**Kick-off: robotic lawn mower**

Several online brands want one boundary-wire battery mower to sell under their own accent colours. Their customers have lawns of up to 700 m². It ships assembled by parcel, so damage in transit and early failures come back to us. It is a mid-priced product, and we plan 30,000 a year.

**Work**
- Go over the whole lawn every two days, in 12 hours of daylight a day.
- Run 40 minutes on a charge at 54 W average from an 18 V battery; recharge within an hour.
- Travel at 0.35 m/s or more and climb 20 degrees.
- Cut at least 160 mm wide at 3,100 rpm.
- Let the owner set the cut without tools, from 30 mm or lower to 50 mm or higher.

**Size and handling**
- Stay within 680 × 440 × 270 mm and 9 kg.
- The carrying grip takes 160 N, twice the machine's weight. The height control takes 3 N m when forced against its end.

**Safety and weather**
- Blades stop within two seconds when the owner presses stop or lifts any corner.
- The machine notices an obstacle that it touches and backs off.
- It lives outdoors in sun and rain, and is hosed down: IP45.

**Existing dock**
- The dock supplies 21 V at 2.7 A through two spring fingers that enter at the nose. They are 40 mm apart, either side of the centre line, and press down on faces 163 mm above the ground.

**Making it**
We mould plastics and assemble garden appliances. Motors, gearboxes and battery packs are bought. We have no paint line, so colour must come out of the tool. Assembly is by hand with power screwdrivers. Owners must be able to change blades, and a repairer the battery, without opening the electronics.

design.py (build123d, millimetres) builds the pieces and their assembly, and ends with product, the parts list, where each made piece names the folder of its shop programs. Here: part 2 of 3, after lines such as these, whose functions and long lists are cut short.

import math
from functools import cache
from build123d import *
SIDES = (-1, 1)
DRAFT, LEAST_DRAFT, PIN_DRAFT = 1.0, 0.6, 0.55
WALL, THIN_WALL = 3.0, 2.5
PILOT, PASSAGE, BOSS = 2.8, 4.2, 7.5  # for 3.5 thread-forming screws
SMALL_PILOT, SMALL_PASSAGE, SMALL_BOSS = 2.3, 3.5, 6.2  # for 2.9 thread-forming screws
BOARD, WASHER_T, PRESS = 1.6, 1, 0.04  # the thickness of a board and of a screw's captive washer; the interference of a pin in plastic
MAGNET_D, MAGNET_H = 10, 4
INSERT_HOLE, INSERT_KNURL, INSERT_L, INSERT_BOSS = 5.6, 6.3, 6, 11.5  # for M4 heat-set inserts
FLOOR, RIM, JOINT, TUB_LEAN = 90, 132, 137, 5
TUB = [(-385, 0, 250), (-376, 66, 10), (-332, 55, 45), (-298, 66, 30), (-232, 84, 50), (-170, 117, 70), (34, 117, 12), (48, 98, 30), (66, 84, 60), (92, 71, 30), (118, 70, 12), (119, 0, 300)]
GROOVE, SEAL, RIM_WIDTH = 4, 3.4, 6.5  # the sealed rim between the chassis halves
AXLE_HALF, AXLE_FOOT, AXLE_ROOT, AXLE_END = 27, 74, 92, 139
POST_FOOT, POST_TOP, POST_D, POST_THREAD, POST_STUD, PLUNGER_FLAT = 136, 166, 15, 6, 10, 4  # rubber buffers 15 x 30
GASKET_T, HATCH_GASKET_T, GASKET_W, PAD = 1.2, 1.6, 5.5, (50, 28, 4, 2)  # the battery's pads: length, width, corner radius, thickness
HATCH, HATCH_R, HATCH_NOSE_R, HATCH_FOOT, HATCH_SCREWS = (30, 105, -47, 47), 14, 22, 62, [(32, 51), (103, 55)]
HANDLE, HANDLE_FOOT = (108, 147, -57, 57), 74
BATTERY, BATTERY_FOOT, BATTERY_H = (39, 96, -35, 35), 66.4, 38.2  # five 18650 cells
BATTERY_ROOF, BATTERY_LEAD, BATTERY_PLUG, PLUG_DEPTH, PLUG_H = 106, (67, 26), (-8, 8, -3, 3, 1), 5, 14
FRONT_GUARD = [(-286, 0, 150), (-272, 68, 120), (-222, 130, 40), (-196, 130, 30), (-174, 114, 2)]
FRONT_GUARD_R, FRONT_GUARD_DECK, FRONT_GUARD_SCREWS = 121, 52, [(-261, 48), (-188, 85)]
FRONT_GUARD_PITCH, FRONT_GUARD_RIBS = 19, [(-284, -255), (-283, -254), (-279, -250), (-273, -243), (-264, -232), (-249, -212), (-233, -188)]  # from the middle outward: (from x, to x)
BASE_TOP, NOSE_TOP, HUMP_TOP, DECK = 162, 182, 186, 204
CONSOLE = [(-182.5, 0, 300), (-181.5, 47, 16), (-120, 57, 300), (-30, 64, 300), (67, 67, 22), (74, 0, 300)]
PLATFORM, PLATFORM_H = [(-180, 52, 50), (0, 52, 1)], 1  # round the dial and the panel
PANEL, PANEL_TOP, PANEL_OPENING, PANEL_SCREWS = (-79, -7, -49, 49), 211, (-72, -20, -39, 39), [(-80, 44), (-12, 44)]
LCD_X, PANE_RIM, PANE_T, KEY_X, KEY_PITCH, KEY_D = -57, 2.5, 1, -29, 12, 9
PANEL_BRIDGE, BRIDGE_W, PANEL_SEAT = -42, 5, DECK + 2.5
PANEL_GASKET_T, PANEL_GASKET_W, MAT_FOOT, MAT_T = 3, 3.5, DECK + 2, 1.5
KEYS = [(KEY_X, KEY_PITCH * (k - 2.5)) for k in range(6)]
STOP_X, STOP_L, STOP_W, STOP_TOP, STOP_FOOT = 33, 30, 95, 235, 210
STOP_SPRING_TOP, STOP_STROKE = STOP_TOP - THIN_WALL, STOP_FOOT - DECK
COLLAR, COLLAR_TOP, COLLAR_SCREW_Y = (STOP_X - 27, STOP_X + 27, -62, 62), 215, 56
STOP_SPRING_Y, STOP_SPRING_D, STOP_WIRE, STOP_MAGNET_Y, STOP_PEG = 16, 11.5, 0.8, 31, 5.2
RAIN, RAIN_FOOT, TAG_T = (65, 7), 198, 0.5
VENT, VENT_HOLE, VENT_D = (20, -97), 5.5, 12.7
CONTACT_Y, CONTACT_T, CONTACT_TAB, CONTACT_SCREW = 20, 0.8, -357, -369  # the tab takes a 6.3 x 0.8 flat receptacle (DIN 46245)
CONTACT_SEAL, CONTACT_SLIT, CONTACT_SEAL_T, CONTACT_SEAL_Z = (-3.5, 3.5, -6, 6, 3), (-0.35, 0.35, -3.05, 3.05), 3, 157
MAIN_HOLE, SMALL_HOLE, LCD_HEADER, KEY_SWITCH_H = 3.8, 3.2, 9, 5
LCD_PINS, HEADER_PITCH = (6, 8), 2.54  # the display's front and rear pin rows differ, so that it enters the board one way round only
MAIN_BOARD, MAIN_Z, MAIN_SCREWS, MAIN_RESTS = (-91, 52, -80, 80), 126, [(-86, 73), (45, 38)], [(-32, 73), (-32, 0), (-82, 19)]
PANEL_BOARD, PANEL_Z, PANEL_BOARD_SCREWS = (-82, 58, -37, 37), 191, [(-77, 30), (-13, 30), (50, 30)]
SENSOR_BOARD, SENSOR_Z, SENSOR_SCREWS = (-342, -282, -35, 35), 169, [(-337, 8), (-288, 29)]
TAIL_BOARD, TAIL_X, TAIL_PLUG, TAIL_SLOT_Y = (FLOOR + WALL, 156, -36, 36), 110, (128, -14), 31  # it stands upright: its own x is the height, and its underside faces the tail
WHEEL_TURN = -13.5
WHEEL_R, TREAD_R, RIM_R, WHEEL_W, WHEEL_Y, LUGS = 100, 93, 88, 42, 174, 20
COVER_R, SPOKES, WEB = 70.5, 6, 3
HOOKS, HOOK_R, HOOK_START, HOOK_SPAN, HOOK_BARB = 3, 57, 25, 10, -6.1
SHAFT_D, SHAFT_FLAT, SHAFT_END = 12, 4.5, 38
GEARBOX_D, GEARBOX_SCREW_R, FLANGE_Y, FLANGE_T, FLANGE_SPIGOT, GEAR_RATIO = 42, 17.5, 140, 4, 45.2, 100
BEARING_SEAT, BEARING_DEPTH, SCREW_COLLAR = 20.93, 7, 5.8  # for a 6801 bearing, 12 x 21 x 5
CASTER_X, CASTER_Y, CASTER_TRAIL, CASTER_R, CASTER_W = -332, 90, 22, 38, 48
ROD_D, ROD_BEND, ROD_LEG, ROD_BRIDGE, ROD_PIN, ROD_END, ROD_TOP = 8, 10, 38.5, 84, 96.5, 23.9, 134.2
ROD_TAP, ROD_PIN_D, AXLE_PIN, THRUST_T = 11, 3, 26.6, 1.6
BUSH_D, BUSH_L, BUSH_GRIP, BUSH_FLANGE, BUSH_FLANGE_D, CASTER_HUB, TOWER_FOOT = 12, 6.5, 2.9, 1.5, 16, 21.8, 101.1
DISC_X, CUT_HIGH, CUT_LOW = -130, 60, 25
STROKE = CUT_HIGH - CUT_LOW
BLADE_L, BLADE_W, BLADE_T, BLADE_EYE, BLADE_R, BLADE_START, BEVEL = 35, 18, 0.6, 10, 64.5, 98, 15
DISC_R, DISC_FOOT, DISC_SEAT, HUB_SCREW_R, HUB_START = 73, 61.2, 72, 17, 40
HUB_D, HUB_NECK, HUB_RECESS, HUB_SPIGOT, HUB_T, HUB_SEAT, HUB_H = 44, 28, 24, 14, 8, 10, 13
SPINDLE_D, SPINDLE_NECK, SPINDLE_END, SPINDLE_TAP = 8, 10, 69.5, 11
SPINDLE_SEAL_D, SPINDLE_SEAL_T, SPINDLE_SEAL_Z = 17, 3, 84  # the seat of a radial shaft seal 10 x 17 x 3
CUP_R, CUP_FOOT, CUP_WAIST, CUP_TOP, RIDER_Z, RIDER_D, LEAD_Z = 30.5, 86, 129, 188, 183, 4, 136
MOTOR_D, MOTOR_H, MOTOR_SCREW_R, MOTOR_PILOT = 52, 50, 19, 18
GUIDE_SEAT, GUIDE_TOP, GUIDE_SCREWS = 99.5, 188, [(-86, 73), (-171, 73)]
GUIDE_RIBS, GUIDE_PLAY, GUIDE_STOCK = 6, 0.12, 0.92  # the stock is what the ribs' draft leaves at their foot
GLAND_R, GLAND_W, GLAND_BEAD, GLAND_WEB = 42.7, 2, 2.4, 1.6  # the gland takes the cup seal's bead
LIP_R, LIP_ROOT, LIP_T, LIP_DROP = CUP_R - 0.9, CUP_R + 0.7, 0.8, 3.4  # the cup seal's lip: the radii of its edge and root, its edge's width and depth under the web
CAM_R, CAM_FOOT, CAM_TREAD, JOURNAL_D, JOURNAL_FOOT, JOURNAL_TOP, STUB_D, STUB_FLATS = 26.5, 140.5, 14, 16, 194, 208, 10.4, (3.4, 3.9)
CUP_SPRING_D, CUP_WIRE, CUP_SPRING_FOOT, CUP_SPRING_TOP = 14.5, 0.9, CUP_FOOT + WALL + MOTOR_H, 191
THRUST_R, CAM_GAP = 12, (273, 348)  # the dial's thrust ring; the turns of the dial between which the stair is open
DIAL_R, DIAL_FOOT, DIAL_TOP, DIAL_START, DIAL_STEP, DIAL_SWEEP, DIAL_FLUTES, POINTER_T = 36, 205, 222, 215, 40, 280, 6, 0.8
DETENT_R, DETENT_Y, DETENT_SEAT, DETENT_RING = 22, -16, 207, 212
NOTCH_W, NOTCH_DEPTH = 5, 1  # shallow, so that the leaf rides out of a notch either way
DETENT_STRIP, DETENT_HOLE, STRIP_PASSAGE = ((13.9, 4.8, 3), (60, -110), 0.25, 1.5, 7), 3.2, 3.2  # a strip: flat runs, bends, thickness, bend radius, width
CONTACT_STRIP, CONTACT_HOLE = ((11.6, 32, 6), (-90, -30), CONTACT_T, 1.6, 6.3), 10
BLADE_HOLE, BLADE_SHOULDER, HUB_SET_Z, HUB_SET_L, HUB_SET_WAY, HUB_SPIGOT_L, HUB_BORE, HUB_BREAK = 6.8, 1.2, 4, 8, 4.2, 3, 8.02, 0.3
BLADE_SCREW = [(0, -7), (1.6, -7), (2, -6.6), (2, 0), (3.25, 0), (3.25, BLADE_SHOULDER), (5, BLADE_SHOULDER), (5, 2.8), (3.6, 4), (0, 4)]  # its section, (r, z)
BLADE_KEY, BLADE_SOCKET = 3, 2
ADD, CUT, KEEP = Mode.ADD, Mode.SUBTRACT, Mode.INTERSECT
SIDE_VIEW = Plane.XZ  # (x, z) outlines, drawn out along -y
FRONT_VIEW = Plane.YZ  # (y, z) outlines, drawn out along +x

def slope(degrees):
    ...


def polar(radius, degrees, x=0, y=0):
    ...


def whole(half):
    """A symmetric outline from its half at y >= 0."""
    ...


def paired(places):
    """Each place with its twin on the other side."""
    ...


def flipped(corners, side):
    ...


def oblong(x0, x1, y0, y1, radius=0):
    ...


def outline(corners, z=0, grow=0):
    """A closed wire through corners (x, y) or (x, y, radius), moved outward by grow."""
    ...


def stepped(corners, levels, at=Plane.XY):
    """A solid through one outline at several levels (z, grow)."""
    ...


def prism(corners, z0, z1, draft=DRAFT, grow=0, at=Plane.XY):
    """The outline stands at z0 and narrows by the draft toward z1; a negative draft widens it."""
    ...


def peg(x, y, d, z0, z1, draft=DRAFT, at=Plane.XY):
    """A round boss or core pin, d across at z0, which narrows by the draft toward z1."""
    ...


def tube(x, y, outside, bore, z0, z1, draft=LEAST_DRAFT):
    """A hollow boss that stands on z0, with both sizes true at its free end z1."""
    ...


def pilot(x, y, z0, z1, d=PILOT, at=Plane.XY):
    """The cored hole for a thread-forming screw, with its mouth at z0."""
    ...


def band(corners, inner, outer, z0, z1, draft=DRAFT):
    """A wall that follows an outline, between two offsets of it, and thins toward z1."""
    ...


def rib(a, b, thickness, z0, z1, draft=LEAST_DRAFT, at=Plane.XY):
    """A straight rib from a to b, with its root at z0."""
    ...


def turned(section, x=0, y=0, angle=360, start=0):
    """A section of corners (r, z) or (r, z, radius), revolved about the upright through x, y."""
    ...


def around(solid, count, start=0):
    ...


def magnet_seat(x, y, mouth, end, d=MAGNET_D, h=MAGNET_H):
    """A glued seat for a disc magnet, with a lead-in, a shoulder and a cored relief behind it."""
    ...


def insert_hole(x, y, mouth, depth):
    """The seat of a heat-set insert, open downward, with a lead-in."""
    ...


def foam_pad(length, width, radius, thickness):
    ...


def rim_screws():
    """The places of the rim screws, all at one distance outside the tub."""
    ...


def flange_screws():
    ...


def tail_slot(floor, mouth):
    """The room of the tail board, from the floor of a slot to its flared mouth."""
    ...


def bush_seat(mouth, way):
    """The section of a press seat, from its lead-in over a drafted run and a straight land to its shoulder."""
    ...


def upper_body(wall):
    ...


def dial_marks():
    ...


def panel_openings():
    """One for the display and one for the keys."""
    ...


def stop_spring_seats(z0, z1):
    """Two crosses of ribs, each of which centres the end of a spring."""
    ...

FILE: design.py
def make_upper_chassis():
    tub, ceiling = whole(TUB), DECK - WALL
    with BuildPart() as upper:
        add(prism(tub, JOINT, JOINT + WALL, DRAFT, RIM_WIDTH))
        add([peg(x, y, 9, JOINT, JOINT + WALL) for x, y in rim_screws()])
        add(upper_body(0))
        add(upper_body(WALL), mode=CUT)
        add(band(tub, 0.9, GROOVE - 0.9, JOINT, RIM + 2.4, 3))
        add([peg(x, y, PASSAGE, JOINT, JOINT + WALL, 0) for x, y in rim_screws()], mode=CUT)
        # dial and panel, stop collar and rain electrodes stand on low platforms
        x, y = RAIN
        platforms = [whole(PLATFORM), oblong(*COLLAR, 16), oblong(x - 8, x + 4.6, -y - 4.6, y + 4.6, 4.4)]
        add(prism(whole(CONSOLE), DECK, DECK - PLATFORM_H, 0, 1) - [prism(plan, DECK, DECK - 2, -10, 0.2) for plan in platforms], mode=CUT)
        # the dial's bearing with its seal seat and thrust face, the scale, two stops and the detent's boss
        add([peg(DISC_X, 0, JOURNAL_D + 6, JOURNAL_FOOT, ceiling + 1, -DRAFT), peg(DISC_X, 0, 2 * THRUST_R + 3.4, DECK - 1, JOURNAL_TOP)])
        r, gland = JOURNAL_D / 2 + 0.15, JOURNAL_D / 2 + 1.5
        add(turned([(0, JOURNAL_FOOT), (r + 0.5, JOURNAL_FOOT), (r, JOURNAL_FOOT + 0.8), (r, JOURNAL_TOP - 2.8), (gland, JOURNAL_TOP - 2.8), (gland, JOURNAL_TOP - 0.5), (gland + 0.4, JOURNAL_TOP),
                    (0, JOURNAL_TOP)], DISC_X), mode=CUT)
        add([rib(polar(DIAL_R + 2, a, DISC_X), polar(DIAL_R + 8, a, DISC_X), 1.4, DECK, DECK - 0.6, 0) for a in dial_marks()], mode=CUT)
        add([Pos(DISC_X, 0) * Rot(0, 0, a) * prism(flipped(oblong(27, 29.6, 1.65, 11.6), side), DECK - 1, JOURNAL_TOP + 7, LEAST_DRAFT) for side, a in zip(SIDES, dial_marks()[::len(dial_marks()) - 1])])
        x, y = DISC_X + DETENT_R, DETENT_Y
        add([peg(x, y, SMALL_BOSS + 1, DECK - 1, DETENT_SEAT), peg(x, y, SMALL_BOSS, ceiling + 1, DETENT_SEAT - 12), *(peg(x + side * 4.7, y + 5, 2, DECK - 1, DETENT_SEAT + 1.2, 0) for side in SIDES)])
        add(pilot(x, y, DETENT_SEAT, DETENT_SEAT - 10, SMALL_PILOT), mode=CUT)
        # panel openings with a kerb that locates their gasket, the stop button's guide and spring seats, and the blind bosses of the console
        add([prism(plan, ceiling, DECK, 0) for plan in panel_openings()], mode=CUT)
        add(band(panel_gasket_outline(), 0.05, 1.1, DECK - 1, DECK + 1.2))
        add([peg(STOP_X, 0, STOP_PEG, DECK - 1, STOP_SPRING_TOP - STOP_STROKE - 0.5, LEAST_DRAFT), *stop_spring_seats(DECK - 1, DECK + 8)])
        blind = paired([*PANEL_SCREWS, (STOP_X, COLLAR_SCREW_Y)])
        add([peg(x, y, SMALL_BOSS, ceiling + 1, DECK - 11) for x, y in blind])
        add([pilot(x, y, DECK, DECK - 9, SMALL_PILOT) for x, y in blind], mode=CUT)
        # the rain electrodes stand in a low rim that drains to the tail; the vent's hole
        x, y = RAIN
        add([*(peg(x, side * y, SMALL_BOSS + 0.6, ceiling + 1, RAIN_FOOT) for side in SIDES),
             band(oblong(x - 3.4, x + 3.4, -y - 3.4, y + 3.4, 3.2), 0, 1.2, DECK - 1, DECK + 1.2) - rib((x, 0), (x + 6, 0), 1.6, DECK - 1, DECK + 2, 0)])
        add([*(peg(x, side * y, 3.3, DECK, RAIN_FOOT, 0.5) for side in SIDES), peg(*VENT, VENT_HOLE, BASE_TOP - WALL, BASE_TOP, 0)], mode=CUT)
        add([tube(x, y, SMALL_BOSS, SMALL_PILOT, ceiling, PANEL_Z + BOARD) for x, y in paired(PANEL_BOARD_SCREWS)])
        add([tube(x, y, SMALL_BOSS, SMALL_PILOT, NOSE_TOP - WALL, SENSOR_Z + BOARD) for x, y in paired(SENSOR_SCREWS)])
        add([rib((TAIL_X - 7, y), (TAIL_X + 5.5, y), 2.2, BASE_TOP - 2, TAIL_BOARD[1] - 5) - tail_slot(TAIL_BOARD[1] + 0.2, TAIL_BOARD[1] - 5) for y in (-TAIL_SLOT_Y, TAIL_SLOT_Y)])
        # seats of the charging contacts
        for y in (side * CONTACT_Y for side in SIDES):
            add(peg(CONTACT_SCREW, y, SMALL_BOSS, BASE_TOP - 1, BASE_TOP - 12))
            add(Pos(CONTACT_TAB, y) * prism(oblong(*CONTACT_SEAL), BASE_TOP - 1, CONTACT_SEAL_Z, DRAFT, 2))
            add([pilot(CONTACT_SCREW, y, BASE_TOP, BASE_TOP - 10, SMALL_PILOT), prism(contact_slot(y), BASE_TOP - WALL, BASE_TOP, 0),
                 Pos(CONTACT_TAB, y) * prism(oblong(*CONTACT_SEAL), CONTACT_SEAL_Z, CONTACT_SEAL_Z + CONTACT_SEAL_T, 3, -0.45)], mode=CUT)
    return upper.part


def contact_slot(y):
    return oblong(CONTACT_TAB - 2.1, CONTACT_TAB + 0.9, y - 3.6, y + 3.6, 0.5)


def handle_loop(grow, z0, z1):
    x0, x1, y0, y1 = HANDLE
    return prism(oblong(x0 - 20, x1, y0, y1, 20), z0, z1, 2, grow) - prism(oblong(x0 - 30, x1 - 13, y0 + 12, y1 - 12, 9), z0, z1, -2, -grow)


def make_hatch():
    top, plan = FLOOR - 1, whole([(HATCH[0], HATCH[3], HATCH_NOSE_R), (HATCH[1], HATCH[3], HATCH_R)])
    with BuildPart() as hatch:
        add(handle_loop(0, top, HANDLE_FOOT) & prism(oblong(HANDLE[0], 160, -70, 70), top, HANDLE_FOOT, 2))
        add(handle_loop(-THIN_WALL, top, HANDLE_FOOT + THIN_WALL) & prism(oblong(HANDLE[0], 160, -70, 70), top, HANDLE_FOOT, 2, -THIN_WALL), mode=CUT)
        add(prism(oblong(HATCH[0] - 3.6, HANDLE[0] + THIN_WALL, HATCH[2] - 4, HATCH[3] + 4, 5), top - WALL, top, 0))
        add([prism(flipped(oblong(HATCH[1] - 6, HANDLE[0] + 1.5, 44, HANDLE[3] - 0.6, 1), side), top - WALL, top, 0) for side in SIDES])
        add([peg(x, y, 11, top - WALL, top, 0) + peg(x, y, 7.5, top, FLOOR, 0) for x, y in paired(HATCH_SCREWS)])
        add(stepped(plan, [(top - 1, 0), (HATCH_FOOT + 2, -2), (HATCH_FOOT, -4)]))
        add([rib((86, side * 46.2), (HANDLE[0] + 2, side * 46.2), 2.6, top - 1, HANDLE_FOOT + 1) for side in SIDES])  # gussets from box to handle
        add(stepped(plan, [(top, -WALL), (HATCH_FOOT + WALL + 1, -WALL - 2), (HATCH_FOOT + WALL, -WALL - 3)]), mode=CUT)
        add([rib((51, y), (89, y), 2.4, HATCH_FOOT + 1, HATCH_FOOT - 3, 8) for y in (16 * (k - 2.5) for k in range(6))])
        # ribs that cradle the battery
        x0, x1, y0, y1 = BATTERY
        add([rib((a, y), (b, y), 2, HATCH_FOOT + 2, top - 8) for a, b in ((x0 - 6.5, x0 - 0.4), (x1 + 0.4, x1 + 6.5)) for y in (-20, 20)])
        add([rib((x, side * (y1 + 0.4)), (x, side * (y1 + 9.3)), 2, HATCH_FOOT + 2, top - 8) for x in (54, 81) for side in SIDES])
        add([peg(x, y, PASSAGE, top - WALL, FLOOR, 0) for x, y in paired(HATCH_SCREWS)], mode=CUT)
    return hatch.part


def make_hatch_gasket():
    with BuildPart() as gasket:
        with BuildSketch(), Locations(((HATCH[0] + HATCH[1]) / 2, 0)):
            for grow, mode in ((GASKET_W - WALL, ADD), (-WALL, CUT)):
                RectangleRounded(HATCH[1] - HATCH[0] + 2 * grow, HATCH[3] - HATCH[2] + 2 * grow, HATCH_R + grow, mode=mode)
        extrude(amount=HATCH_GASKET_T)
    return gasket.part


def make_battery_pad():
    return foam_pad(*PAD)


def front_guard_outline():
    return whole([*FRONT_GUARD, (-170, 100, 1)])


def disc_room(wall):
    return peg(DISC_X, 0, 2 * (FRONT_GUARD_R + wall), 30, FLOOR, DRAFT)


def make_front_guard():
    deck = FRONT_GUARD_DECK
    with BuildPart() as guard:
        add(prism(front_guard_outline(), deck, deck + THIN_WALL))
        add(disc_room(THIN_WALL) & prism(front_guard_outline(), deck, FLOOR, DRAFT))
        add(disc_room(0), mode=CUT)
        # two brackets and two columns carry it
        x, y = FRONT_GUARD_SCREWS[1]
        for side in SIDES:
            add(prism(flipped([(x + 7, y - 7, 3), (x + 7, y + 32), (x - 44, y - 7)], side), FLOOR - THIN_WALL, FLOOR, 0) & disc_room(1))
            add(rib((x - 4, side * (y + 4)), (x - 14, side * (y + 13)), 2, FLOOR - 1, FLOOR - 14))
        add([peg(*at, 11, FLOOR, deck + 1, -DRAFT) for at in paired(FRONT_GUARD_SCREWS[:1])])
        for x0, y, x1 in paired([(x0, k * FRONT_GUARD_PITCH, x1) for k, (x0, x1) in enumerate(FRONT_GUARD_RIBS)]):
            lens = lambda z, inset, t: outline([(x0 + inset, y - 0.6), ((x0 + x1) / 2, y - t, 40), (x1 - inset, y - 0.6),
                                                (x1 - inset, y + 0.6), ((x0 + x1) / 2, y + t, 40), (x0 + inset, y + 0.6)], z, -0.12 * bool(inset))
            add(Solid.make_loft([lens(deck, 0, 1.8), lens(deck - 11, 5, 1.2)], ruled=True))
        add([peg(*at, 7.4, FLOOR - THIN_WALL, deck, -DRAFT) for at in paired(FRONT_GUARD_SCREWS[:1])], mode=CUT)
        add([peg(*at, PASSAGE, FLOOR - THIN_WALL, FLOOR, 0) for at in paired(FRONT_GUARD_SCREWS)], mode=CUT)
    return guard.part


# ---------------------------------------------------------------- console


def make_panel():
    foot = MAT_FOOT + 0.9 * MAT_T
    with BuildPart() as panel:
        add(stepped(oblong(*PANEL, 4), [(DECK, 0), (PANEL_TOP - 1, -0.3), (PANEL_TOP, -1.3)]))
        add(prism(oblong(*PANEL, 4), DECK, PANEL_TOP - 2.2, DRAFT, -2.2), mode=CUT)
        # a frame presses the keypad's rim on its gasket, and a rib shuts the display off from the keys
        add([band(oblong(*PANEL_OPENING, 4), 1.1, 2.4, PANEL_TOP - 1, foot), rib((PANEL_BRIDGE, PANEL_OPENING[2] - 1.7), (PANEL_BRIDGE, PANEL_OPENING[3] + 1.7), 1.3, PANEL_TOP - 1, foot)])
        # the front screws stand in ears, the rear ones inside the corners
        add([peg(x, y, 9.6, DECK, PANEL_TOP) for x, y in paired(PANEL_SCREWS[:1])])
        add([peg(x, y, 8, DECK, PANEL_TOP - 1, -DRAFT) & prism(oblong(*PANEL, 4), DECK, PANEL_TOP, 0, -1) for x, y in paired(PANEL_SCREWS[1:])])
        add([peg(x, y, 6, PANEL_TOP, PANEL_SEAT) + peg(x, y, SMALL_PASSAGE, DECK, PANEL_TOP, 0) for x, y in paired(PANEL_SCREWS)], mode=CUT)
        add([peg(x, y, KEY_D + 0.6, PANEL_TOP - 3, PANEL_TOP, 0) for x, y in KEYS], mode=CUT)
        add([prism(lcd_outline(0), PANEL_TOP - 3, PANEL_TOP, 0), prism(lcd_outline(PANE_RIM + 0.2), PANEL_TOP - PANE_T, PANEL_TOP, 0)], mode=CUT)
    return panel.part


def lcd_outline(grow):
    return oblong(LCD_X - 8 - grow, LCD_X + 8 + grow, -29 - grow, 29 + grow, 1 + grow / 2)


def make_display_window():
    with BuildPart() as pane:
        add(prism(lcd_outline(PANE_RIM), 0, PANE_T, 0))
    return pane.part


def make_keypad():
    """A silicone mat that closes the panel's openings, with six keys on thin webs."""
    key, switch_top = KEY_D / 2, PANEL_Z + BOARD + KEY_SWITCH_H + 0.5
    with BuildPart() as keypad:
        add(prism(oblong(*PANEL_OPENING, 4), MAT_FOOT, MAT_FOOT + MAT_T, 0, PANEL_GASKET_W))
        add(prism(lcd_outline(3.5), MAT_FOOT, MAT_FOOT + MAT_T, 0), mode=CUT)
        add([turned([(0, MAT_FOOT + 1), (key, MAT_FOOT + 1), (key - 0.1, PANEL_TOP + 1.2, 1), (0, PANEL_TOP + 1.2)], x, y) + peg(x, y, 4, MAT_FOOT + 1, switch_top) for x, y in KEYS])
        add([turned(oblong(2.1, key + 0.8, MAT_FOOT, MAT_FOOT + 0.7), x, y) for x, y in KEYS], mode=CUT)
    return keypad.part


def panel_gasket_outline():
    x0, x1, y0, y1 = PANEL_OPENING
    return oblong(x0 - PANEL_GASKET_W, x1 + PANEL_GASKET_W, y0 - PANEL_GASKET_W, y1 + PANEL_GASKET_W, 4 + PANEL_GASKET_W)


def make_panel_gasket():
    """Foam under the keypad's rim, soft enough for the panel to squeeze it by a third all round."""
    with BuildPart() as gasket:
        add(prism(panel_gasket_outline(), 0, PANEL_GASKET_T, 0))
        add([prism(plan, 0, PANEL_GASKET_T, 0) for plan in panel_openings()], mode=CUT)
    return gasket.part


def stop_outline(radius=2.5):
    return oblong(STOP_X - STOP_L / 2, STOP_X + STOP_L / 2, -STOP_W / 2, STOP_W / 2, radius)


def make_stop_button():
    """Pressed at one end it rocks about the lip at the other, so each end has its own magnet."""
    shoulder, lip, roof, mouth = STOP_TOP - 7, COLLAR_TOP - THIN_WALL, STOP_TOP - THIN_WALL, STOP_FOOT + 0.5
    crown = lambda inset: oblong(STOP_X - 9 + inset, STOP_X + 9 - inset, -37 + inset, 37 - inset, 1.5)
    with BuildPart() as button:
        add(Solid.make_loft([outline(stop_outline(), lip), outline(stop_outline(), shoulder, -0.3), outline(crown(0), STOP_TOP)], ruled=True))
        add(prism(stop_outline(), lip, STOP_FOOT, DRAFT, 1.6))
        add(Solid.make_loft([outline(stop_outline(4), STOP_FOOT, -2), outline(stop_outline(4), shoulder - 1, -2.5), outline(crown(1), roof)], ruled=True), mode=CUT)
        # the sleeve guides it fore and aft only
        slot = oblong(STOP_X - STOP_PEG / 2 - 0.15, STOP_X + STOP_PEG / 2 + 0.15, -5, 5, 1)
        add([band(slot, 0, 1.5, mouth, roof, -PIN_DRAFT), *stop_spring_seats(roof + 1, roof - 8)])
        add([peg(*at, MAGNET_D + 3.2, mouth, roof + 0.5, -DRAFT) - magnet_seat(*at, mouth, roof) for at in paired([(STOP_X, STOP_MAGNET_Y)])])
    return button.part


def coil(d, wire, length):
    with BuildPart() as spring:
        with BuildSketch():
            Circle(d / 2)
            Circle(d / 2 - wire, mode=CUT)
        extrude(amount=length)
    return spring.part


def make_stop_spring():
    return coil(STOP_SPRING_D, STOP_WIRE, STOP_SPRING_TOP - DECK)


def collar_drain(side):
    """A notch by which rain leaves the collar toward the tail"""
    return prism(flipped(oblong(COLLAR[1] - 5, COLLAR[1] + 1, 26, 34), side), DECK, DECK + 1.2, 5)


def make_stop_collar():
    plan = oblong(*COLLAR, 16)
    with BuildPart() as collar:
        add(stepped(plan, [(DECK, 0), (DECK + 1.5, -0.05), (COLLAR_TOP - 2, -3), (COLLAR_TOP, -5.5)]))
        add(stepped(plan, [(DECK, -2.4), (COLLAR_TOP - THIN_WALL, -5.3)]), mode=CUT)
        add(prism(stop_outline(), DECK, COLLAR_TOP, 0, 0.3), mode=CUT)
        for side in SIDES:
            add(collar_drain(side), mode=CUT)
            notch = lambda grow: flipped(oblong(STOP_X - 3.4 - grow, STOP_X + 3.4 + grow, COLLAR_SCREW_Y - 3.4 - grow, 75, 3.2 + grow), side)
            add(prism(notch(2), DECK, COLLAR_TOP, -DRAFT) & stepped(plan, [(DECK, -1), (COLLAR_TOP - 1, -4.8)]))
            add([prism(notch(0), DECK + 2.5, COLLAR_TOP, -DRAFT), peg(STOP_X, side * COLLAR_SCREW_Y, SMALL_PASSAGE, DECK, DECK + 3, 0)], mode=CUT)
    return collar.part


def make_dial():
    """Its pointer lies along its own x."""
    roof = DIAL_TOP - THIN_WALL
    with BuildPart() as dial:
        add(turned([(0, DIAL_FOOT), (DIAL_R, DIAL_FOOT), (DIAL_R - 0.4, DIAL_TOP - 3.5, 1.5), (DIAL_R - 6, DIAL_TOP - 1.5), (DIAL_R - 7, DIAL_TOP), (0, DIAL_TOP)]))
        flute = [(DIAL_R - 3, -10), (DIAL_R - 0.8, 0, 35), (DIAL_R - 3, 10), (DIAL_R + 2, 12.5), (DIAL_R + 2, -12.5)]
        add(around(prism(flute, DIAL_FOOT + 3, DIAL_TOP, -2.5), DIAL_FLUTES, 180 / DIAL_FLUTES), mode=CUT)
        stop_lug = rib((26.8, 0), (DIAL_R - 2, 0), 3.6, roof, JOURNAL_TOP + 3.2)
        add(turned([(0, DIAL_FOOT), (DIAL_R - 3.4, DIAL_FOOT), (DIAL_R - 4.1, roof - 2.5), (DIAL_R - 8, roof), (0, roof)]) - stop_lug, mode=CUT)
        add(turned(oblong(DIAL_R - 9.4, DIAL_R - 8.6, DIAL_TOP - 0.5, DIAL_TOP)), mode=CUT)
        # the hub with its two flats, the ring by which the cutting unit hangs on the chassis, and the notched detent ring
        add([peg(0, 0, 16.4, JOURNAL_TOP, roof, -LEAST_DRAFT), tube(0, 0, 2 * THRUST_R + 2.2, 2 * THRUST_R - 2.2, roof, JOURNAL_TOP)])
        add([d_section(STUB_D + 2 * play, [flat + play for flat in STUB_FLATS], JOURNAL_TOP, JOURNAL_TOP + depth, draft) for play, depth, draft in ((0.08, 7, PIN_DRAFT), (0.7, 0.8, 45))], mode=CUT)
        add(turned([(DETENT_R - 1.3, DETENT_RING), (DETENT_R + 1.3, DETENT_RING), (DETENT_R + 1.5, roof), (DETENT_R - 1.5, roof)]))
        notch = prism([(-NOTCH_W, DETENT_RING - NOTCH_DEPTH), (NOTCH_W, DETENT_RING - NOTCH_DEPTH), (0, DETENT_RING + NOTCH_DEPTH)], DETENT_R - 3, DETENT_R + 3, 0, at=FRONT_VIEW)
        add(around(notch, 360 // DIAL_STEP, -DIAL_START), mode=CUT)
        add([peg(0, 0, 9, DIAL_TOP, JOURNAL_TOP + 9.5), peg(0, 0, PASSAGE, JOURNAL_TOP, DIAL_TOP, 0), prism(pointer_outline(), DIAL_TOP - POINTER_T, DIAL_TOP, 0, 0.15)], mode=CUT)
    return dial.part


def d_section(d, flats, z0, z1, draft=PIN_DRAFT):
    """A round section between two flats, so far from its axis toward -x and +x."""
    return peg(0, 0, d, z0, z1, draft) & prism(oblong(-flats[0], flats[1], -d, d), z0, z1, draft)


def pointer_outline():
    return [(-25, -5, 1), (20, -5, 1), (26, 0, 1), (20, 5, 1), (-25, 5, 1)]


def make_dial_pointer():
    with BuildPart() as pointer:
        add(prism(pointer_outline(), 0, POINTER_T, 0))
    return pointer.part


def bent_strip(runs, bends, thickness, radius, width):
    """A strip along x with its underside on z = 0: flat runs, and between them bends of so many degrees, up or down."""
    lower, upper, spot, heading = [], [], Vector(0, 0), 0
    across = lambda degrees: Vector(*polar(1, degrees + 90))
    for run, bend in zip(runs, [*bends, 0]):
        end = spot + Vector(*polar(run, heading))
        lower.append(Edge.make_line(spot, end))
        upper.append(Edge.make_line(spot + across(heading) * thickness, end + across(heading) * thickness))
        spot = end
        if bend:
            reach = radius + thickness if bend > 0 else -radius
            centre = end + across(heading) * reach
            for edges, r in ((lower, reach), (upper, reach - thickness)):
                edges.append(Edge.make_three_point_arc(*(centre - across(heading + bend * k / 2) * r for k in range(3))))
            heading += bend
            spot = centre - across(heading) * reach
    ends = [Edge.make_line(p, p + across(h) * thickness) for p, h in ((Vector(0, 0), 0), (spot, heading))]
    return Solid.extrude(SIDE_VIEW.offset(-width / 2) * Face(Wire(lower + upper + ends)), (0, -width, 0))


def make_detent_spring():
    with BuildPart() as leaf:
        add(bent_strip(*DETENT_STRIP))
        add(peg(DETENT_HOLE, 0, STRIP_PASSAGE, 0, 1, 0), mode=CUT)
    return leaf.part


def make_contact():
    """Its own x runs from the root of the tab toward the nose."""
    runs, bends, thickness, radius, width = CONTACT_STRIP
    with BuildPart() as contact:
        add(bent_strip(runs[1:], bends[1:], thickness, radius, width))
        add(bent_strip((0.5, runs[0]), bends[:1], thickness, radius, width).rotate(Axis.Z, 180).moved(Pos(0.5, 0)))
        add(peg(CONTACT_HOLE, 0, STRIP_PASSAGE, 0, 1, 0), mode=CUT)
    return contact.part


def make_contact_seal():
    with BuildPart() as seal:
        add(prism(oblong(*CONTACT_SEAL), 0, CONTACT_SEAL_T, 3))
        add(stepped(oblong(*CONTACT_SLIT), [(0, 0), (0.6, 0.02), (CONTACT_SEAL_T, 0.8)]), mode=CUT)
    return seal.part


# ---------------------------------------------------------------- wheel drives and casters


def make_motor_flange(seat=BEARING_SEAT):
    """Its own z runs outward along the axle, from the face that the gearbox is screwed to; its own y points up."""
    plate, r = oblong(-AXLE_HALF, AXLE_HALF, AXLE_FOOT - WHEEL_R, RIM - WHEEL_R, 4), seat / 2
    with BuildPart() as flange:
        add(prism(plate, 0, FLANGE_T))
        add(tube(0, 0, FLANGE_SPIGOT, GEARBOX_D + 0.5, 0, -4))
        add(peg(0, 0, 27, FLANGE_T, 10.5))
        add(turned([(0, 0), (r + 0.4, 0), (r, 0.4), (r, BEARING_DEPTH), (9.49, BEARING_DEPTH), (9.49, 10.1), (9.9, 10.5), (0, 10.5)]), mode=CUT)
        # collars round the screws stop on the chassis, with the gasket squeezed by a sixth
        add([peg(x, z - WHEEL_R, SCREW_COLLAR, 0, AXLE_END - FLANGE_Y, 0) for x, z in flange_screws()])
        add([peg(x, z - WHEEL_R, PASSAGE - 0.3, AXLE_END - FLANGE_Y, FLANGE_T, 0) for x, z in flange_screws()], mode=CUT)
        add([peg(x, y, 3.4, 0, FLANGE_T, 0) for x, y in gearbox_screws()], mode=CUT)
    return flange.part


def gearbox_screws():
    return [polar(GEARBOX_SCREW_R, 90 * k) for k in range(4)]

def flange_gasket_outline():
    return oblong(-AXLE_HALF - 0.5, AXLE_HALF + 0.5, AXLE_FOOT - WHEEL_R - 1, RIM - WHEEL_R + 1, 3)


def flange_gasket_holes():
    return [(0, 0, FLANGE_SPIGOT + 0.4), *((x, z - WHEEL_R, SCREW_COLLAR) for x, z in flange_screws())]


def make_flange_gasket():
    with BuildPart() as gasket:
        add(prism(flange_gasket_outline(), 0, GASKET_T, 0))
        for x, y, d in flange_gasket_holes():
            with Locations((x, y)):
                Hole(d / 2)
    return gasket.part


def make_gearmotor():
    r = GEARBOX_D / 2
    with BuildPart() as case:
        add(turned([(6.05, 1.4), (9, 1.4), (9, 2), (10.4, 2), (10.4, 0), (r, 0, 0.5), (r, -42), (19, -42), (19, -94), (17, -94), (17, -102, 2), (0, -102), (0, -12), (6.05, -12)]))
        add([peg(x, y, 3, 0, -8, 0) for x, y in gearbox_screws()], mode=CUT)
    return case.part


def make_gearmotor_shaft():
    r = SHAFT_D / 2
    with BuildPart() as shaft:
        add(turned([(0, -11.95), (r, -11.95), (r, SHAFT_END - 0.6), (r - 0.6, SHAFT_END), (2.5, SHAFT_END), (2.5, SHAFT_END - 14), (0, SHAFT_END - 14)]))
        add(prism(oblong(SHAFT_FLAT, 10, -10, 10), 11.5, SHAFT_END, 0), mode=CUT)
    return shaft.part


def make_wheel():
    half, hub_foot, seat = WHEEL_W / 2, FLANGE_Y + 12 - WHEEL_Y, FLANGE_Y + SHAFT_END - WHEEL_Y
    with BuildPart() as wheel:
        face = half - 2
        grooves = [p for r in (78.5, 74.5) for p in ((r + 0.6, face), (r + 0.4, face - 0.7), (r - 0.4, face - 0.7), (r - 0.6, face))]
        add(turned([(0, 0), (0, WEB), (COVER_R + 0.6, WEB), (COVER_R + 0.8, face), *grooves[::-1], (RIM_R - 4, face), (RIM_R - 0.3, face - 1.5), (RIM_R, 0), (RIM_R - 0.3, -face),
                    (RIM_R - 3.3, -face), (RIM_R - 3.9, face - 3.5), (COVER_R + 3.6, face - 3.5), (COVER_R + 3.2, 0)]))
        add([peg(0, 0, SHAFT_D + 7, hub_foot, 1, -LEAST_DRAFT), peg(0, 0, SHAFT_D + 7, 1, seat + WALL), turned([(HOOK_R - 3.3, 1), (HOOK_R - 0.3, 1), (HOOK_R - 0.3, HOOK_BARB + 0.1), (HOOK_R - 3.1, HOOK_BARB + 0.1)])])
        add(around(rib((8, 0), (COVER_R + 3, 0), 2.4, 1, -14), SPOKES) + around(rib((COVER_R + 2, 0), (RIM_R - 2, 0), 2.4, face - 2, -face + 2, 0.5), 2 * SPOKES, 15))
        add(around(rib((COVER_R + 2, 0), (RIM_R - 2, 0), 3, face - 2, -15, PIN_DRAFT), SPOKES))
        add([d_section(SHAFT_D + 0.1, (SHAFT_D, SHAFT_FLAT + 0.05), hub_foot, seat, 0), peg(0, 0, SHAFT_D + 1.1, hub_foot, hub_foot + 0.5, 45), peg(0, 0, 5.5, seat, seat + WALL, 0)], mode=CUT)
        add(around(turned([(HOOK_R - 0.3, 0), (HOOK_R + 3.5, 0), (HOOK_R + 3.5, WEB), (HOOK_R - 0.3, WEB)], angle=HOOK_SPAN + 2, start=HOOK_START - 1), HOOKS), mode=CUT)
    return wheel.part


def make_tyre():
    """Moulded over the wheel: two rows of lugs, half a pitch apart."""
    half = WHEEL_W / 2
    with BuildPart() as tyre:
        side = [(TREAD_R, 0), (TREAD_R - 0.8, half - 2, 3), (RIM_R - 1, half - 1.2), (RIM_R - 4, half - 1.2), (RIM_R - 4, half - 2), (RIM_R - 0.3, half - 3.5), (RIM_R, 0)]
        add(turned([*side, (RIM_R - 0.3, 2 - half), (RIM_R - 2.5, 2 - half), (RIM_R - 2.5, 0.8 - half), (TREAD_R - 0.8, 1.4 - half, 2)]))
        for way in SIDES:
            section = lambda z, tip, root, t: outline([(root, -3.4 * t), (tip, -2 * t, 1), (tip, 2 * t, 1), (root, 3.4 * t)], way * z)
            lug = Solid.make_loft([section(0, WHEEL_R, RIM_R + 1, 1), section(half - 2, WHEEL_R - 0.8, RIM_R + 1, 0.88), section(half + 0.5, WHEEL_R - 4, RIM_R + 1.5, 0.8)], ruled=True)
            add(around(lug, LUGS, 90 / LUGS * (way - 1)))
        # a pocket in the outer shoulder between each two lugs
        add(around(prism(oblong(TREAD_R - 2.6, WHEEL_R, -8.5, 8.5, 1), half - 7, half + 1, -8), LUGS, 180 / LUGS), mode=CUT)
    return tyre.part


def make_wheel_cover():
    top, wall, foot = WHEEL_W / 2 - 2.3, 2, WEB
    plan = lambda z, inset, a, b: outline([(20, -a + inset), (COVER_R - 1.2, -b + inset), (COVER_R - 1.2, b - inset), (20, a - inset)], z)
    spoke = lambda inset: Solid.make_loft([plan(foot, inset, 9.5, 15.5), plan(top - 4 - inset, inset, 6, 12)], ruled=True) & peg(0, 0, 2 * COVER_R - 1.5 - 2.2 * inset, foot, top)
    ridge = lambda inset: Solid.make_loft([outline([(26 + inset, -4.5 + inset), (67 - inset, -6 + inset), (67 - inset, 6 - inset), (26 + inset, 4.5 - inset)], top - 4.5 - inset, grow)
                                           .moved(Pos(0, 0, rise)) for grow, rise in ((0, 0), (-1.2, 3.2))], ruled=True)
    with BuildPart() as cover:
        add(turned([(HOOK_R, foot), (COVER_R, foot), (COVER_R - 0.2, top, 0.6), (COVER_R - 2.4, top, 0.6), (COVER_R - 3.4, top - 3), (HOOK_R + 1, foot + 3)]))
        add(turned([(0, foot), (31, foot), (29, top - 7, 2), (22, top - 4), (20.5, top - 4), (20, top - 2.5, 0.5), (0, top - 2)]))
        add(around(spoke(0) + ridge(0), SPOKES))
        add(around(prism([(31, -2.2, 1), (44, -3, 1), (44, 3, 1), (31, 2.2, 1)], top, top - 2.4, 15), SPOKES), mode=CUT)
        add([turned([(HOOK_R + 2.6, foot), (COVER_R - wall, foot), (COVER_R - wall - 0.3, top - 4.6), (HOOK_R + 2.9, foot + 2)]),
             turned([(0, foot), (29, foot), (27.3, top - 8.5), (21, top - 6), (19, top - 6), (18.5, top - 4.5), (0, top - 4)]), *around(spoke(wall) + prism([(31, -2.6), (64, -3.8), (64, 3.8), (31, 2.6)], top - 6.5, top - 4, 10), SPOKES)], mode=CUT)
        hook = [(HOOK_R, foot + 1), (HOOK_R + 1.7, foot + 1), (HOOK_R + 1.5, -9), (HOOK_R + 0.4, -9), (HOOK_R - 0.9, HOOK_BARB - 0.6), (HOOK_R - 0.9, HOOK_BARB), (HOOK_R, HOOK_BARB)]
        add(around(turned(hook, angle=HOOK_SPAN, start=HOOK_START), HOOKS))
    return cover.part


def stem_path(side):
    """From the outer end of the axle, up the inner side of the wheel and over it to the top of the stem."""
    return [(CASTER_TRAIL, side * ROD_END, CASTER_R), (CASTER_TRAIL, -side * ROD_LEG, CASTER_R), (CASTER_TRAIL, -side * ROD_LEG, ROD_BRIDGE), (0, 0, ROD_BRIDGE), (0, 0, ROD_TOP)]


def make_right_stem():
    with BuildPart() as stem:
        with BuildLine() as path:
            FilletPolyline(*stem_path(1), radius=ROD_BEND)
        with BuildSketch(Plane(stem_path(1)[0], z_dir=(0, -1, 0))):
            Circle(ROD_D / 2)
        sweep(path=path.line)
        add([peg(0, 0, 4, ROD_TOP, ROD_TOP - ROD_TAP, 0), peg(CASTER_TRAIL, CASTER_R, 4, -ROD_END, ROD_TAP - ROD_END, 0, SIDE_VIEW)], mode=CUT)
        add([peg(0, ROD_PIN, ROD_PIN_D, -5, 5, 0, SIDE_VIEW), peg(-AXLE_PIN, CASTER_R, ROD_PIN_D, CASTER_TRAIL - 5, CASTER_TRAIL + 5, 0, FRONT_VIEW)], mode=CUT)
    return stem.part


def make_left_stem():
    with BuildPart() as stem:
        add(make_right_stem())
        mirror(about=Plane.XZ, mode=Mode.REPLACE)
    return stem.part


def make_bush():
    """Its flange lies above z = 0."""
    r, bore = BUSH_D / 2, ROD_D / 2 + 0.1
    with BuildPart() as bush:
        add(turned([(bore, 0.5 - BUSH_L), (r - 0.3, 0.5 - BUSH_L), (r, 0.8 - BUSH_L), (r, 0), (BUSH_FLANGE_D / 2, 0), (BUSH_FLANGE_D / 2, BUSH_FLANGE), (bore + 0.3, BUSH_FLANGE), (bore, BUSH_FLANGE - 0.3)]))
    return bush.part


def caster_half(tongue):
    r, half, seat = CASTER_R, CASTER_W / 2, BUSH_D / 2 - 0.03
    joint = [(r - 3, 0), (r - 3, -2), (r - 1.7, -2), (r - 1.6, 0)] if tongue else [(r - 3.1, 2.2), (r - 1.6, 2.2), (r - 1.5, 0)]
    with BuildPart() as shell:
        add(turned([(r, 0), (r - 1.2, half - 9, 30), (r - 5, half, 8), (14, half), (11, CASTER_HUB), *bush_seat(CASTER_HUB, -1),
                    (seat - 0.3, 0), (seat + 2.2, 0), (seat + 2.5, CASTER_HUB - 3), (12, CASTER_HUB - 3), (15, half - 3), (r - 7, half - 3, 5.5), (r - 4.2, half - 9.5, 30), *joint]))
        add(around(rib((7.5, 0), (r - 2.6, 0), 1.6, 3, half - 1, -0.5) & turned([(0, 2), (r - 1.5, 2), (r - 2.8, half - 9), (r - 7, half - 1.6), (14.5, half - 1.6), (11.5, CASTER_HUB - 1.5), (0, CASTER_HUB - 1.5)]), 6))
    return shell.part


def make_caster_outer_half():
    return caster_half(True)


def make_caster_inner_half():
    return caster_half(False)


# ---------------------------------------------------------------- cutting unit; its pieces stand on the disc's axis


def make_cup_seal():
    """A steep lip that wipes the cup both ways, on a web with an upright bead, which is squeezed between the guide's spigot and the chassis's collar."""
    seat, middle = FLOOR + WALL, GLAND_R - GLAND_W / 2
    inner, outer = middle - GLAND_BEAD / 2, middle + GLAND_BEAD / 2
    with BuildPart() as seal:
        add(turned([(outer, seat), (outer, seat + 4.6, 1.1), (inner, seat + 4.6, 1.1), (inner, seat + GLAND_WEB), (LIP_ROOT, seat + GLAND_WEB), (LIP_R, seat - LIP_DROP), (LIP_R + LIP_T, seat - LIP_DROP),
                    (LIP_ROOT + 0.5, seat)]))
    return seal.part


def make_guide(bored=True):
    plate, foot, spigot, land, bore = GUIDE_SEAT + THIN_WALL, FLOOR + WALL + GLAND_WEB, GLAND_R - GLAND_W, CUP_R + GUIDE_PLAY, CUP_R + 0.6
    with BuildPart() as guide:
        add(turned([(bore + 2.8, foot), (spigot - 0.5, foot), (spigot, foot + 0.8), (spigot, GUIDE_SEAT), (GLAND_R + 1.5, GUIDE_SEAT), (GLAND_R + 1.5, plate), (spigot - 2.3, plate),
                    (spigot - 2.5, foot + 3), (bore + 3.9, foot + 3), (bore + 3, GUIDE_TOP), (bore + 0.9, GUIDE_TOP), (bore, foot + 1.2), (bore + 2.3, foot + 1.2)]))
        # the ribs on which the cup slides are moulded with draft; their crests are then bored parallel
        levels = ((foot + 1.2, land - GUIDE_STOCK, 1.9), (GUIDE_TOP - 2.5, land - 0.1, 1), (GUIDE_TOP, bore + 0.7, 0.95))
        add(around(Solid.make_loft([outline(oblong(crest, bore + 1.5, -half, half), z) for z, crest, half in levels], ruled=True), GUIDE_RIBS))
        if bored:
            add(peg(0, 0, 2 * land, foot, GUIDE_TOP, 0), mode=CUT)
        for x, y in paired(GUIDE_SCREWS):
            at, top = (x - DISC_X, y), MAIN_Z if (x, abs(y)) in MAIN_SCREWS else GUIDE_SEAT + 14
            root, rim = (polar(r, math.degrees(math.atan2(y, at[0]))) for r in (bore + 2, spigot - 1))
            add([rib(rim, at, 15, GUIDE_SEAT, plate, 0), peg(*at, 15, GUIDE_SEAT, plate, 0)])
            add([rib(root, rim, 2.35, foot + 2, plate), rib(root, at, 2.2, plate - 1, GUIDE_SEAT + 12), peg(*at, BOSS, top, plate - 1, -LEAST_DRAFT)])
            add([pilot(*at, GUIDE_SEAT, GUIDE_SEAT + 12), *[pilot(*at, top, top - 13)] * (top == MAIN_Z)], mode=CUT)
        # one slot keys the cup and carries it at the lowest cut, the other passes the motor's lead
        add(slot_cut(4.25, RIDER_Z - STROKE - 4, 4.2, -1), mode=CUT)
        add(slot_cut(5, foot + 3, 0, 1, bore + 5.5), mode=CUT)
    return guide.part


def slot_cut(half, foot, radius, side, reach=45):
    return prism([(-half, foot, radius), (half, foot, radius), (half + (200 - foot) * slope(0.5), 200), (-half - (200 - foot) * slope(0.5), 200)], -side * 20, -side * reach, 0, at=SIDE_VIEW)


def motor_screws():
    return [polar(MOTOR_SCREW_R, 45 + 90 * k) for k in range(4)]


def make_cup():
    """Its upper half, which slides in the guide, is a plain cylinder; its lower half, which the seal wipes, is drafted. Its floor holds the spindle's seal."""
    floor, seat, gland, spigot = CUP_FOOT + WALL, SPINDLE_SEAL_Z, SPINDLE_SEAL_D / 2, MOTOR_PILOT / 2 + 0.05
    foot = CUP_R - (CUP_WAIST - CUP_FOOT) * slope(0.52)
    with BuildPart() as cup:
        add(turned([(gland - 2, seat - 1.2), (gland + 2.5, seat - 1.2), (gland + 2.7, CUP_FOOT), (foot - 1.2, CUP_FOOT), (foot, CUP_FOOT + 2.2), (CUP_R, CUP_WAIST), (CUP_R, CUP_TOP), (CUP_R - 2.3, CUP_TOP), (CUP_R - 3.3, floor),
                    (spigot + 0.4, floor), (spigot, floor - 0.4), (spigot, seat + SPINDLE_SEAL_T + 0.3), (gland, seat + SPINDLE_SEAL_T - 0.3), (gland, seat), (gland - 2, seat)]))
        add(peg(0, RIDER_Z, 8, CUP_R - 2, CUP_R + 6.5, 0, SIDE_VIEW))
        add([peg(0, RIDER_Z, RIDER_D - PRESS, 25, CUP_R + 6.5, 0, SIDE_VIEW), slot_cut(5, LEAD_Z - 4, 4, 1)], mode=CUT)
        add([peg(x, y, 4.5, CUP_FOOT, floor, 0) for x, y in motor_screws()], mode=CUT)
    return cup.part


def make_height_cam():
    """A winding stair under the dial: the cup hangs on a level tread by its pin, and can ride up over an obstacle.
    At the lowest cut the pin stands in the stair's gap, so that the upper chassis lifts off with dial and cam."""
    (end, start), plate, r, rest = CAM_GAP, CAM_FOOT + THIN_WALL, JOURNAL_D / 2, RIDER_Z - RIDER_D / 2
    lean = (rest - plate) * slope(DRAFT)
    treads = [(turn + way * CAM_TREAD / 2, rest - turn * STROKE / DIAL_SWEEP) for turn in range(0, DIAL_SWEEP, DIAL_STEP) for way in SIDES]
    with BuildPart() as cam:
        add(turned([(CAM_R - 4, plate - 1), (CAM_R - 0.2, plate - 1), (CAM_R - 0.2 - lean, rest), (CAM_R - 4 + lean, rest)], angle=364 - start + end, start=-92 - end))
        # the room over the stair, where the pin stands once the dial has turned so far
        stair = [*treads[1:], (end + 4, rest - STROKE - 1.3)]
        add(Solid.make_loft([Rot(0, 0, -90 - turn) * (SIDE_VIEW * outline(oblong(20, 30, top, rest + 5))) for turn, top in stair], ruled=True), mode=CUT)
        # plate, column with the spring's seat, journal and stub
        add(turned([(0, JOURNAL_TOP - 8), (3.1, JOURNAL_TOP - 8), (3.2, JOURNAL_TOP - 2.2), (5.3, JOURNAL_TOP - 2.2), (5.5, CUP_SPRING_TOP), (7.6, CUP_SPRING_TOP), (8.3, CAM_FOOT + 0.8), (9.1, CAM_FOOT),
                    (CAM_R, CAM_FOOT), (CAM_R - 0.1, plate), (11.3, plate),
                    (10.7, JOURNAL_FOOT - 0.25), (r + 0.03, JOURNAL_FOOT - 0.25), (r - 0.09, JOURNAL_TOP - 0.9), (r - 0.6, JOURNAL_TOP - 0.3), (0, JOURNAL_TOP - 0.3)]))
        gap = [polar(reach, -90 - turn) for reach, turns in ((CAM_R - 5, (end, (end + start) / 2, start)), (CAM_R + 9, (start, (end + start) / 2, end))) for turn in turns]
        add(prism(gap, CAM_FOOT, rest + 1, -LEAST_DRAFT), mode=CUT)
        add(Rot(0, 0, DIAL_START) * d_section(STUB_D, STUB_FLATS, JOURNAL_TOP - 1, JOURNAL_TOP + 7))
        add(pilot(0, 0, JOURNAL_TOP + 7, JOURNAL_TOP - 6), mode=CUT)
    return cam.part


def make_cup_spring():
    """Presses the cup down on its tread, against the seal's friction and the jolts of the lawn."""
    return coil(CUP_SPRING_D, CUP_WIRE, CUP_SPRING_TOP - CUP_SPRING_FOOT)


def make_blade_motor():
    """The boss of its rear bearing centres the cup spring."""
    face, back, r, bore, spigot = CUP_FOOT + WALL, CUP_SPRING_FOOT, MOTOR_D / 2, SPINDLE_NECK / 2 + 0.05, MOTOR_PILOT / 2
    with BuildPart() as motor:
        add(turned([(bore, face - 1.6), (spigot, face - 1.6), (spigot, face), (r, face, 1), (r, back - 7, 1), (r - 4, back - 7), (r - 4, back, 1), (6, back), (6, back + 3, 1), (0, back + 3),
                    (0, face + 44), (19.05, face + 44), (19.05, face + 12), (bore, face + 12)]))
        add([peg(x, y, 4, face, face + 9, 0) for x, y in motor_screws()], mode=CUT)
    return motor.part


def make_blade_rotor():
    """Its shaft has a shoulder for the hub, a flat and a tapped end."""
    face, r, neck, shoulder = CUP_FOOT + WALL, SPINDLE_D / 2, SPINDLE_NECK / 2, DISC_SEAT + HUB_SEAT
    with BuildPart() as rotor:
        add(turned([(2, SPINDLE_END), (r - 0.5, SPINDLE_END), (r, SPINDLE_END + 0.5), (r, shoulder), (neck - 0.2, shoulder), (neck, shoulder + 0.7), (neck, face + 12.1), (19, face + 12.1),
                    (19, face + 43.9), (0, face + 43.9), (0, SPINDLE_END + SPINDLE_TAP), (2, SPINDLE_END + SPINDLE_TAP)]))
        add(prism(oblong(r - 0.5, 6, -5, 5), SPINDLE_END, DISC_SEAT + HUB_SET_Z + 3, 0), mode=CUT)
    return rotor.part


def hub_screws():
    return [polar(HUB_SCREW_R, HUB_START + 120 * k) for k in range(3)]


def make_hub():
    """Its origin lies on the face that carries the disc. Its neck stands up round the cup's seal boss, as a labyrinth."""
    spigot, flange, neck, recess = HUB_SPIGOT / 2, HUB_D / 2, HUB_NECK / 2, HUB_RECESS / 2
    with BuildPart() as hub:
        with BuildSketch(SIDE_VIEW):
            Polygon((0, -HUB_SPIGOT_L), (spigot - HUB_BREAK, -HUB_SPIGOT_L), (spigot, HUB_BREAK - HUB_SPIGOT_L), (spigot, 0), (flange, 0), (flange, HUB_T), (neck, HUB_T),
                    (neck, HUB_H - HUB_BREAK), (neck - HUB_BREAK, HUB_H), (recess, HUB_H), (recess, HUB_SEAT), (0, HUB_SEAT), align=None)
        revolve(axis=Axis.Z)
        with Locations((0, 0, HUB_SEAT)):
            CounterSinkHole(HUB_BORE / 2, HUB_BORE / 2 + HUB_BREAK, counter_sink_angle=90)
        with Locations(*hub_screws()):
            Hole(2)
        add([peg(0, HUB_SET_Z, 4, 0, flange, 0, FRONT_VIEW), peg(0, HUB_SET_Z, HUB_SET_WAY, neck, flange, 0, FRONT_VIEW)], mode=CUT)
    return hub.part


def blade_angles():
    return [BLADE_START + 120 * k for k in range(3)]


def make_disc():
    ring, top, seat = DISC_FOOT + 0.8, DISC_SEAT, HUB_SPIGOT / 2 + 0.1
    with BuildPart() as disc:
        add(turned([(0, top - 9.8), (9, top - 9.8, 3), (10.3, top - 3), (26, top - 3), (52, ring), (DISC_R, ring, 1), (DISC_R, ring + 1.2), (DISC_R - 0.1, ring + 5), (DISC_R - 3.7, ring + 5),
                    (DISC_R - 3.9, ring + WALL), (52.5, ring + WALL), (26.5, top), (seat + 0.4, top), (seat, top - 0.4), (seat, top - 3), (seat - 0.3, top - 7.6, 1), (0, top - 7.6)]))
        # between the blades a scallop in the rim and a drain hole; over each blade a pad with a boss for its insert and a recess for its washer
        scallop = prism([(DISC_R - 2.2, -6, 3), (DISC_R + 4, -14), (DISC_R + 4, 14), (DISC_R - 2.2, 6, 3)], ring - 1, ring + 6, 0)
        add([*around(scallop, 3, BLADE_START + 60), *around(peg(62, 0, 3, ring, ring + WALL, 0), 3, BLADE_START + 60)], mode=CUT)
        add(around(turned(oblong(53, DISC_R - 1.2, DISC_FOOT, ring + 0.5), angle=36, start=-18) + peg(BLADE_R, 0, INSERT_BOSS, ring + 0.2, DISC_FOOT + 8.5), 3, BLADE_START))
        add(around(insert_hole(BLADE_R, 0, DISC_FOOT + 0.8, 8) + peg(BLADE_R, 0, 9.4, DISC_FOOT, DISC_FOOT + 0.8, 0), 3, BLADE_START), mode=CUT)
        add([peg(x, y, 4.5, top - 4, top, 0) for x, y in hub_screws()], mode=CUT)
    return disc.part


def make_blade():
    """Its origin lies in its eye, on its underside; both long edges are ground."""
    edge, land = BLADE_W / 2, BLADE_T / slope(BEVEL)
    with BuildPart() as blade:
        with BuildSketch(FRONT_VIEW.offset(-BLADE_EYE)):
            Polygon((-edge, 0), (edge, 0), (edge - land, BLADE_T), (land - edge, BLADE_T), align=None)
        extrude(amount=BLADE_L)
        Hole(BLADE_HOLE / 2)
    return blade.part


def make_blade_screw():
    """Its origin lies on the shoulder that seats on the blade washer."""
    with BuildPart() as screw:
        with BuildSketch(SIDE_VIEW):
            Polygon(*BLADE_SCREW, align=None)
        revolve(axis=Axis.Z)
        with BuildSketch(Plane.XY.offset(BLADE_SCREW[-1][1])):
            RegularPolygon(BLADE_KEY / 2, 6, major_radius=False)
        extrude(amount=-BLADE_SOCKET, mode=CUT)
    return screw.part


# ---------------------------------------------------------------- boards and bought parts


def bare_board(size, screws, d):
    with BuildPart() as board:
        add(prism(oblong(*size, 3), 0, BOARD, 0))
        add([peg(x, y, d, 0, BOARD, 0) for x, y in paired(screws)], mode=CUT)
    return board.part


def make_main_board():
    return bare_board(MAIN_BOARD, MAIN_SCREWS, MAIN_HOLE)


def make_panel_board():
    return bare_board(PANEL_BOARD, PANEL_BOARD_SCREWS, SMALL_HOLE)


def make_sensor_board():
    return bare_board(SENSOR_BOARD, SENSOR_SCREWS, SMALL_HOLE)


def make_tail_board():
    with BuildPart() as board:
        add(prism(oblong(*TAIL_BOARD, 3), 0, BOARD, 0))
    return board.part


def make_display():
    with BuildPart() as display:
        add(prism(lcd_outline(3), 8, 15.5, 0))
        for side, pins in zip(SIDES, LCD_PINS):
            x, half = LCD_X + side * LCD_HEADER, pins * HEADER_PITCH / 2
            add(prism(oblong(x - 1.25, x + 1.25, -half, half), 0, 8, 0))
    return display.part


def make_battery():
    with BuildPart() as battery:
        add(prism(oblong(*BATTERY, 2), 0, BATTERY_H, 0))
        fillet(battery.edges().filter_by(Plane.XY), 1.5)
        add(Pos(*BATTERY_LEAD) * prism(oblong(*BATTERY_PLUG), BATTERY_H - PLUG_DEPTH, BATTERY_H, 0), mode=CUT)
    return battery.part


def make_battery_plug():
    with BuildPart() as plug:
        add(prism(oblong(*BATTERY_PLUG), 0, PLUG_H, 0, 0.01))
    return plug.part


def make_post():
    """A rubber buffer on which the shell floats, with a tapped plate at its foot and a stud at its head."""
    r, top = POST_D / 2, POST_TOP - POST_FOOT
    with BuildPart() as post:
        add(turned([(2, 0), (r, 0), (r, top), (2, top), (2, top + POST_STUD - 0.4), (1.6, top + POST_STUD), (0, top + POST_STUD), (0, POST_THREAD), (2, POST_THREAD)]))
    return post.part


def make_vent():
    with BuildPart() as vent:
        add(peg(0, 0, VENT_D, 0, 0.4, 0))
    return vent.part


def make_electrode_nut():
    with BuildPart() as nut:
        with BuildSketch():
            RegularPolygon(2.75, 6, major_radius=False, rotation=30)
        extrude(amount=2.4)
        add(peg(0, 0, 5.2, 2.4, 4, 14))
        Hole(1.5)
    return nut.part


def make_solder_tag():
    with BuildPart() as tag:
        add([peg(0, 0, 6, 0, TAG_T, 0), prism(oblong(-1.5, 1.5, 0, 10, 1), 0, TAG_T, 0)])
        Hole(1.6)
    return tag.part


def pan_screw(d, length, head, height, point, washer=0):
    """A pan head with a cross recess; its origin lies under the head, or under its captive washer, so much across."""
    r, seat = d / 2, WASHER_T * bool(washer)
    with BuildPart() as screw:
        add(turned([(0, -length), (r * (0.2 if point else 0.78), -length), (r, -length + d * (0.8 if point else 0.12)), (r, 0), (head / 2, 0), (head / 2, 0.55 * height), (0.33 * head, height), (0, height)])
            .moved(Pos(0, 0, seat)))
        add([prism(oblong(-a, a, -b, b), seat + height, seat + 0.35 * height, 6) for a, b in ((0.28 * head, 0.13 * d), (0.13 * d, 0.28 * head))], mode=CUT)
        if washer:
            add(peg(0, 0, washer, 0, seat, 0))
    return screw.part


def ring(bore, outside, height):
    with BuildPart() as part:
        add(turned(oblong(bore / 2, outside / 2, 0, height)))
    return part.part


def rod(d, length, lead=0.3):
    with BuildPart() as part:
        Cylinder(d / 2, length, align=(Align.CENTER, Align.CENTER, Align.MIN))
        chamfer(part.edges().filter_by(GeomType.CIRCLE), lead)
    return part.part


def make_spring_pin():
    with BuildPart() as pin:
        add(rod(ROD_PIN_D + 0.08, 12))
        Hole(ROD_PIN_D / 2 - 0.6)
        add(prism(oblong(-0.15, 0.15, -ROD_PIN_D, 0), 0, 12, 0), mode=CUT)
    return pin.part


def o_ring(bore, cord):
    with BuildPart() as seal:
        Torus((bore + cord) / 2, cord / 2)
    return seal.part


# ---------------------------------------------------------------- assembly


def from_below(x, y, z):
    return Pos(x, y, z) * Rot(180, 0, 0)


def on_axle(side, out=0, x=0, y=0, turn=0):
    """A place on a wheel drive, out from the gearbox's face."""
    return Plane((0, side * FLANGE_Y, WHEEL_R), (-side, 0, 0), (0, side, 0)).location * Rot(0, 0, turn) * Pos(x, y, out)


def on_wheel(side, out=0):
    return on_axle(side, WHEEL_Y - FLANGE_Y + out, turn=WHEEL_TURN)


def on_caster(side, way, out):
    """A place on a caster's axle, out from the wheel's middle: toward the flank (way 1) or the keel (way -1)."""
    return Pos(CASTER_X + CASTER_TRAIL, side * CASTER_Y, CASTER_R) * Rot(-90 * side * way, 0, 0) * Pos(0, 0, out)


def on_disc(radius, angle, z):
    return Pos(*polar(radius, angle, DISC_X), z) * Rot(0, 0, angle)


def copies(piece, *numbers):
    """copies("Pin", 4): the first four; copies("Pin", 3, 4): the third to the fourth."""
    first, last = numbers if len(numbers) == 2 else (1, numbers[0])
    return [f"{piece}-{k}" for k in range(first, last + 1)]


if __name__ == "__main__":
    screw, small_screw = pan_screw(3.5, 13, 6.6, 2.9, True), pan_screw(2.9, 9.5, 5.5, 2.4, True)
    m3, m4, m5 = pan_screw(3, 10, 5.6, 2.4, False), pan_screw(4, 10, 8, 3.1, False), pan_screw(5, 12, 9.5, 3.7, False, 15)
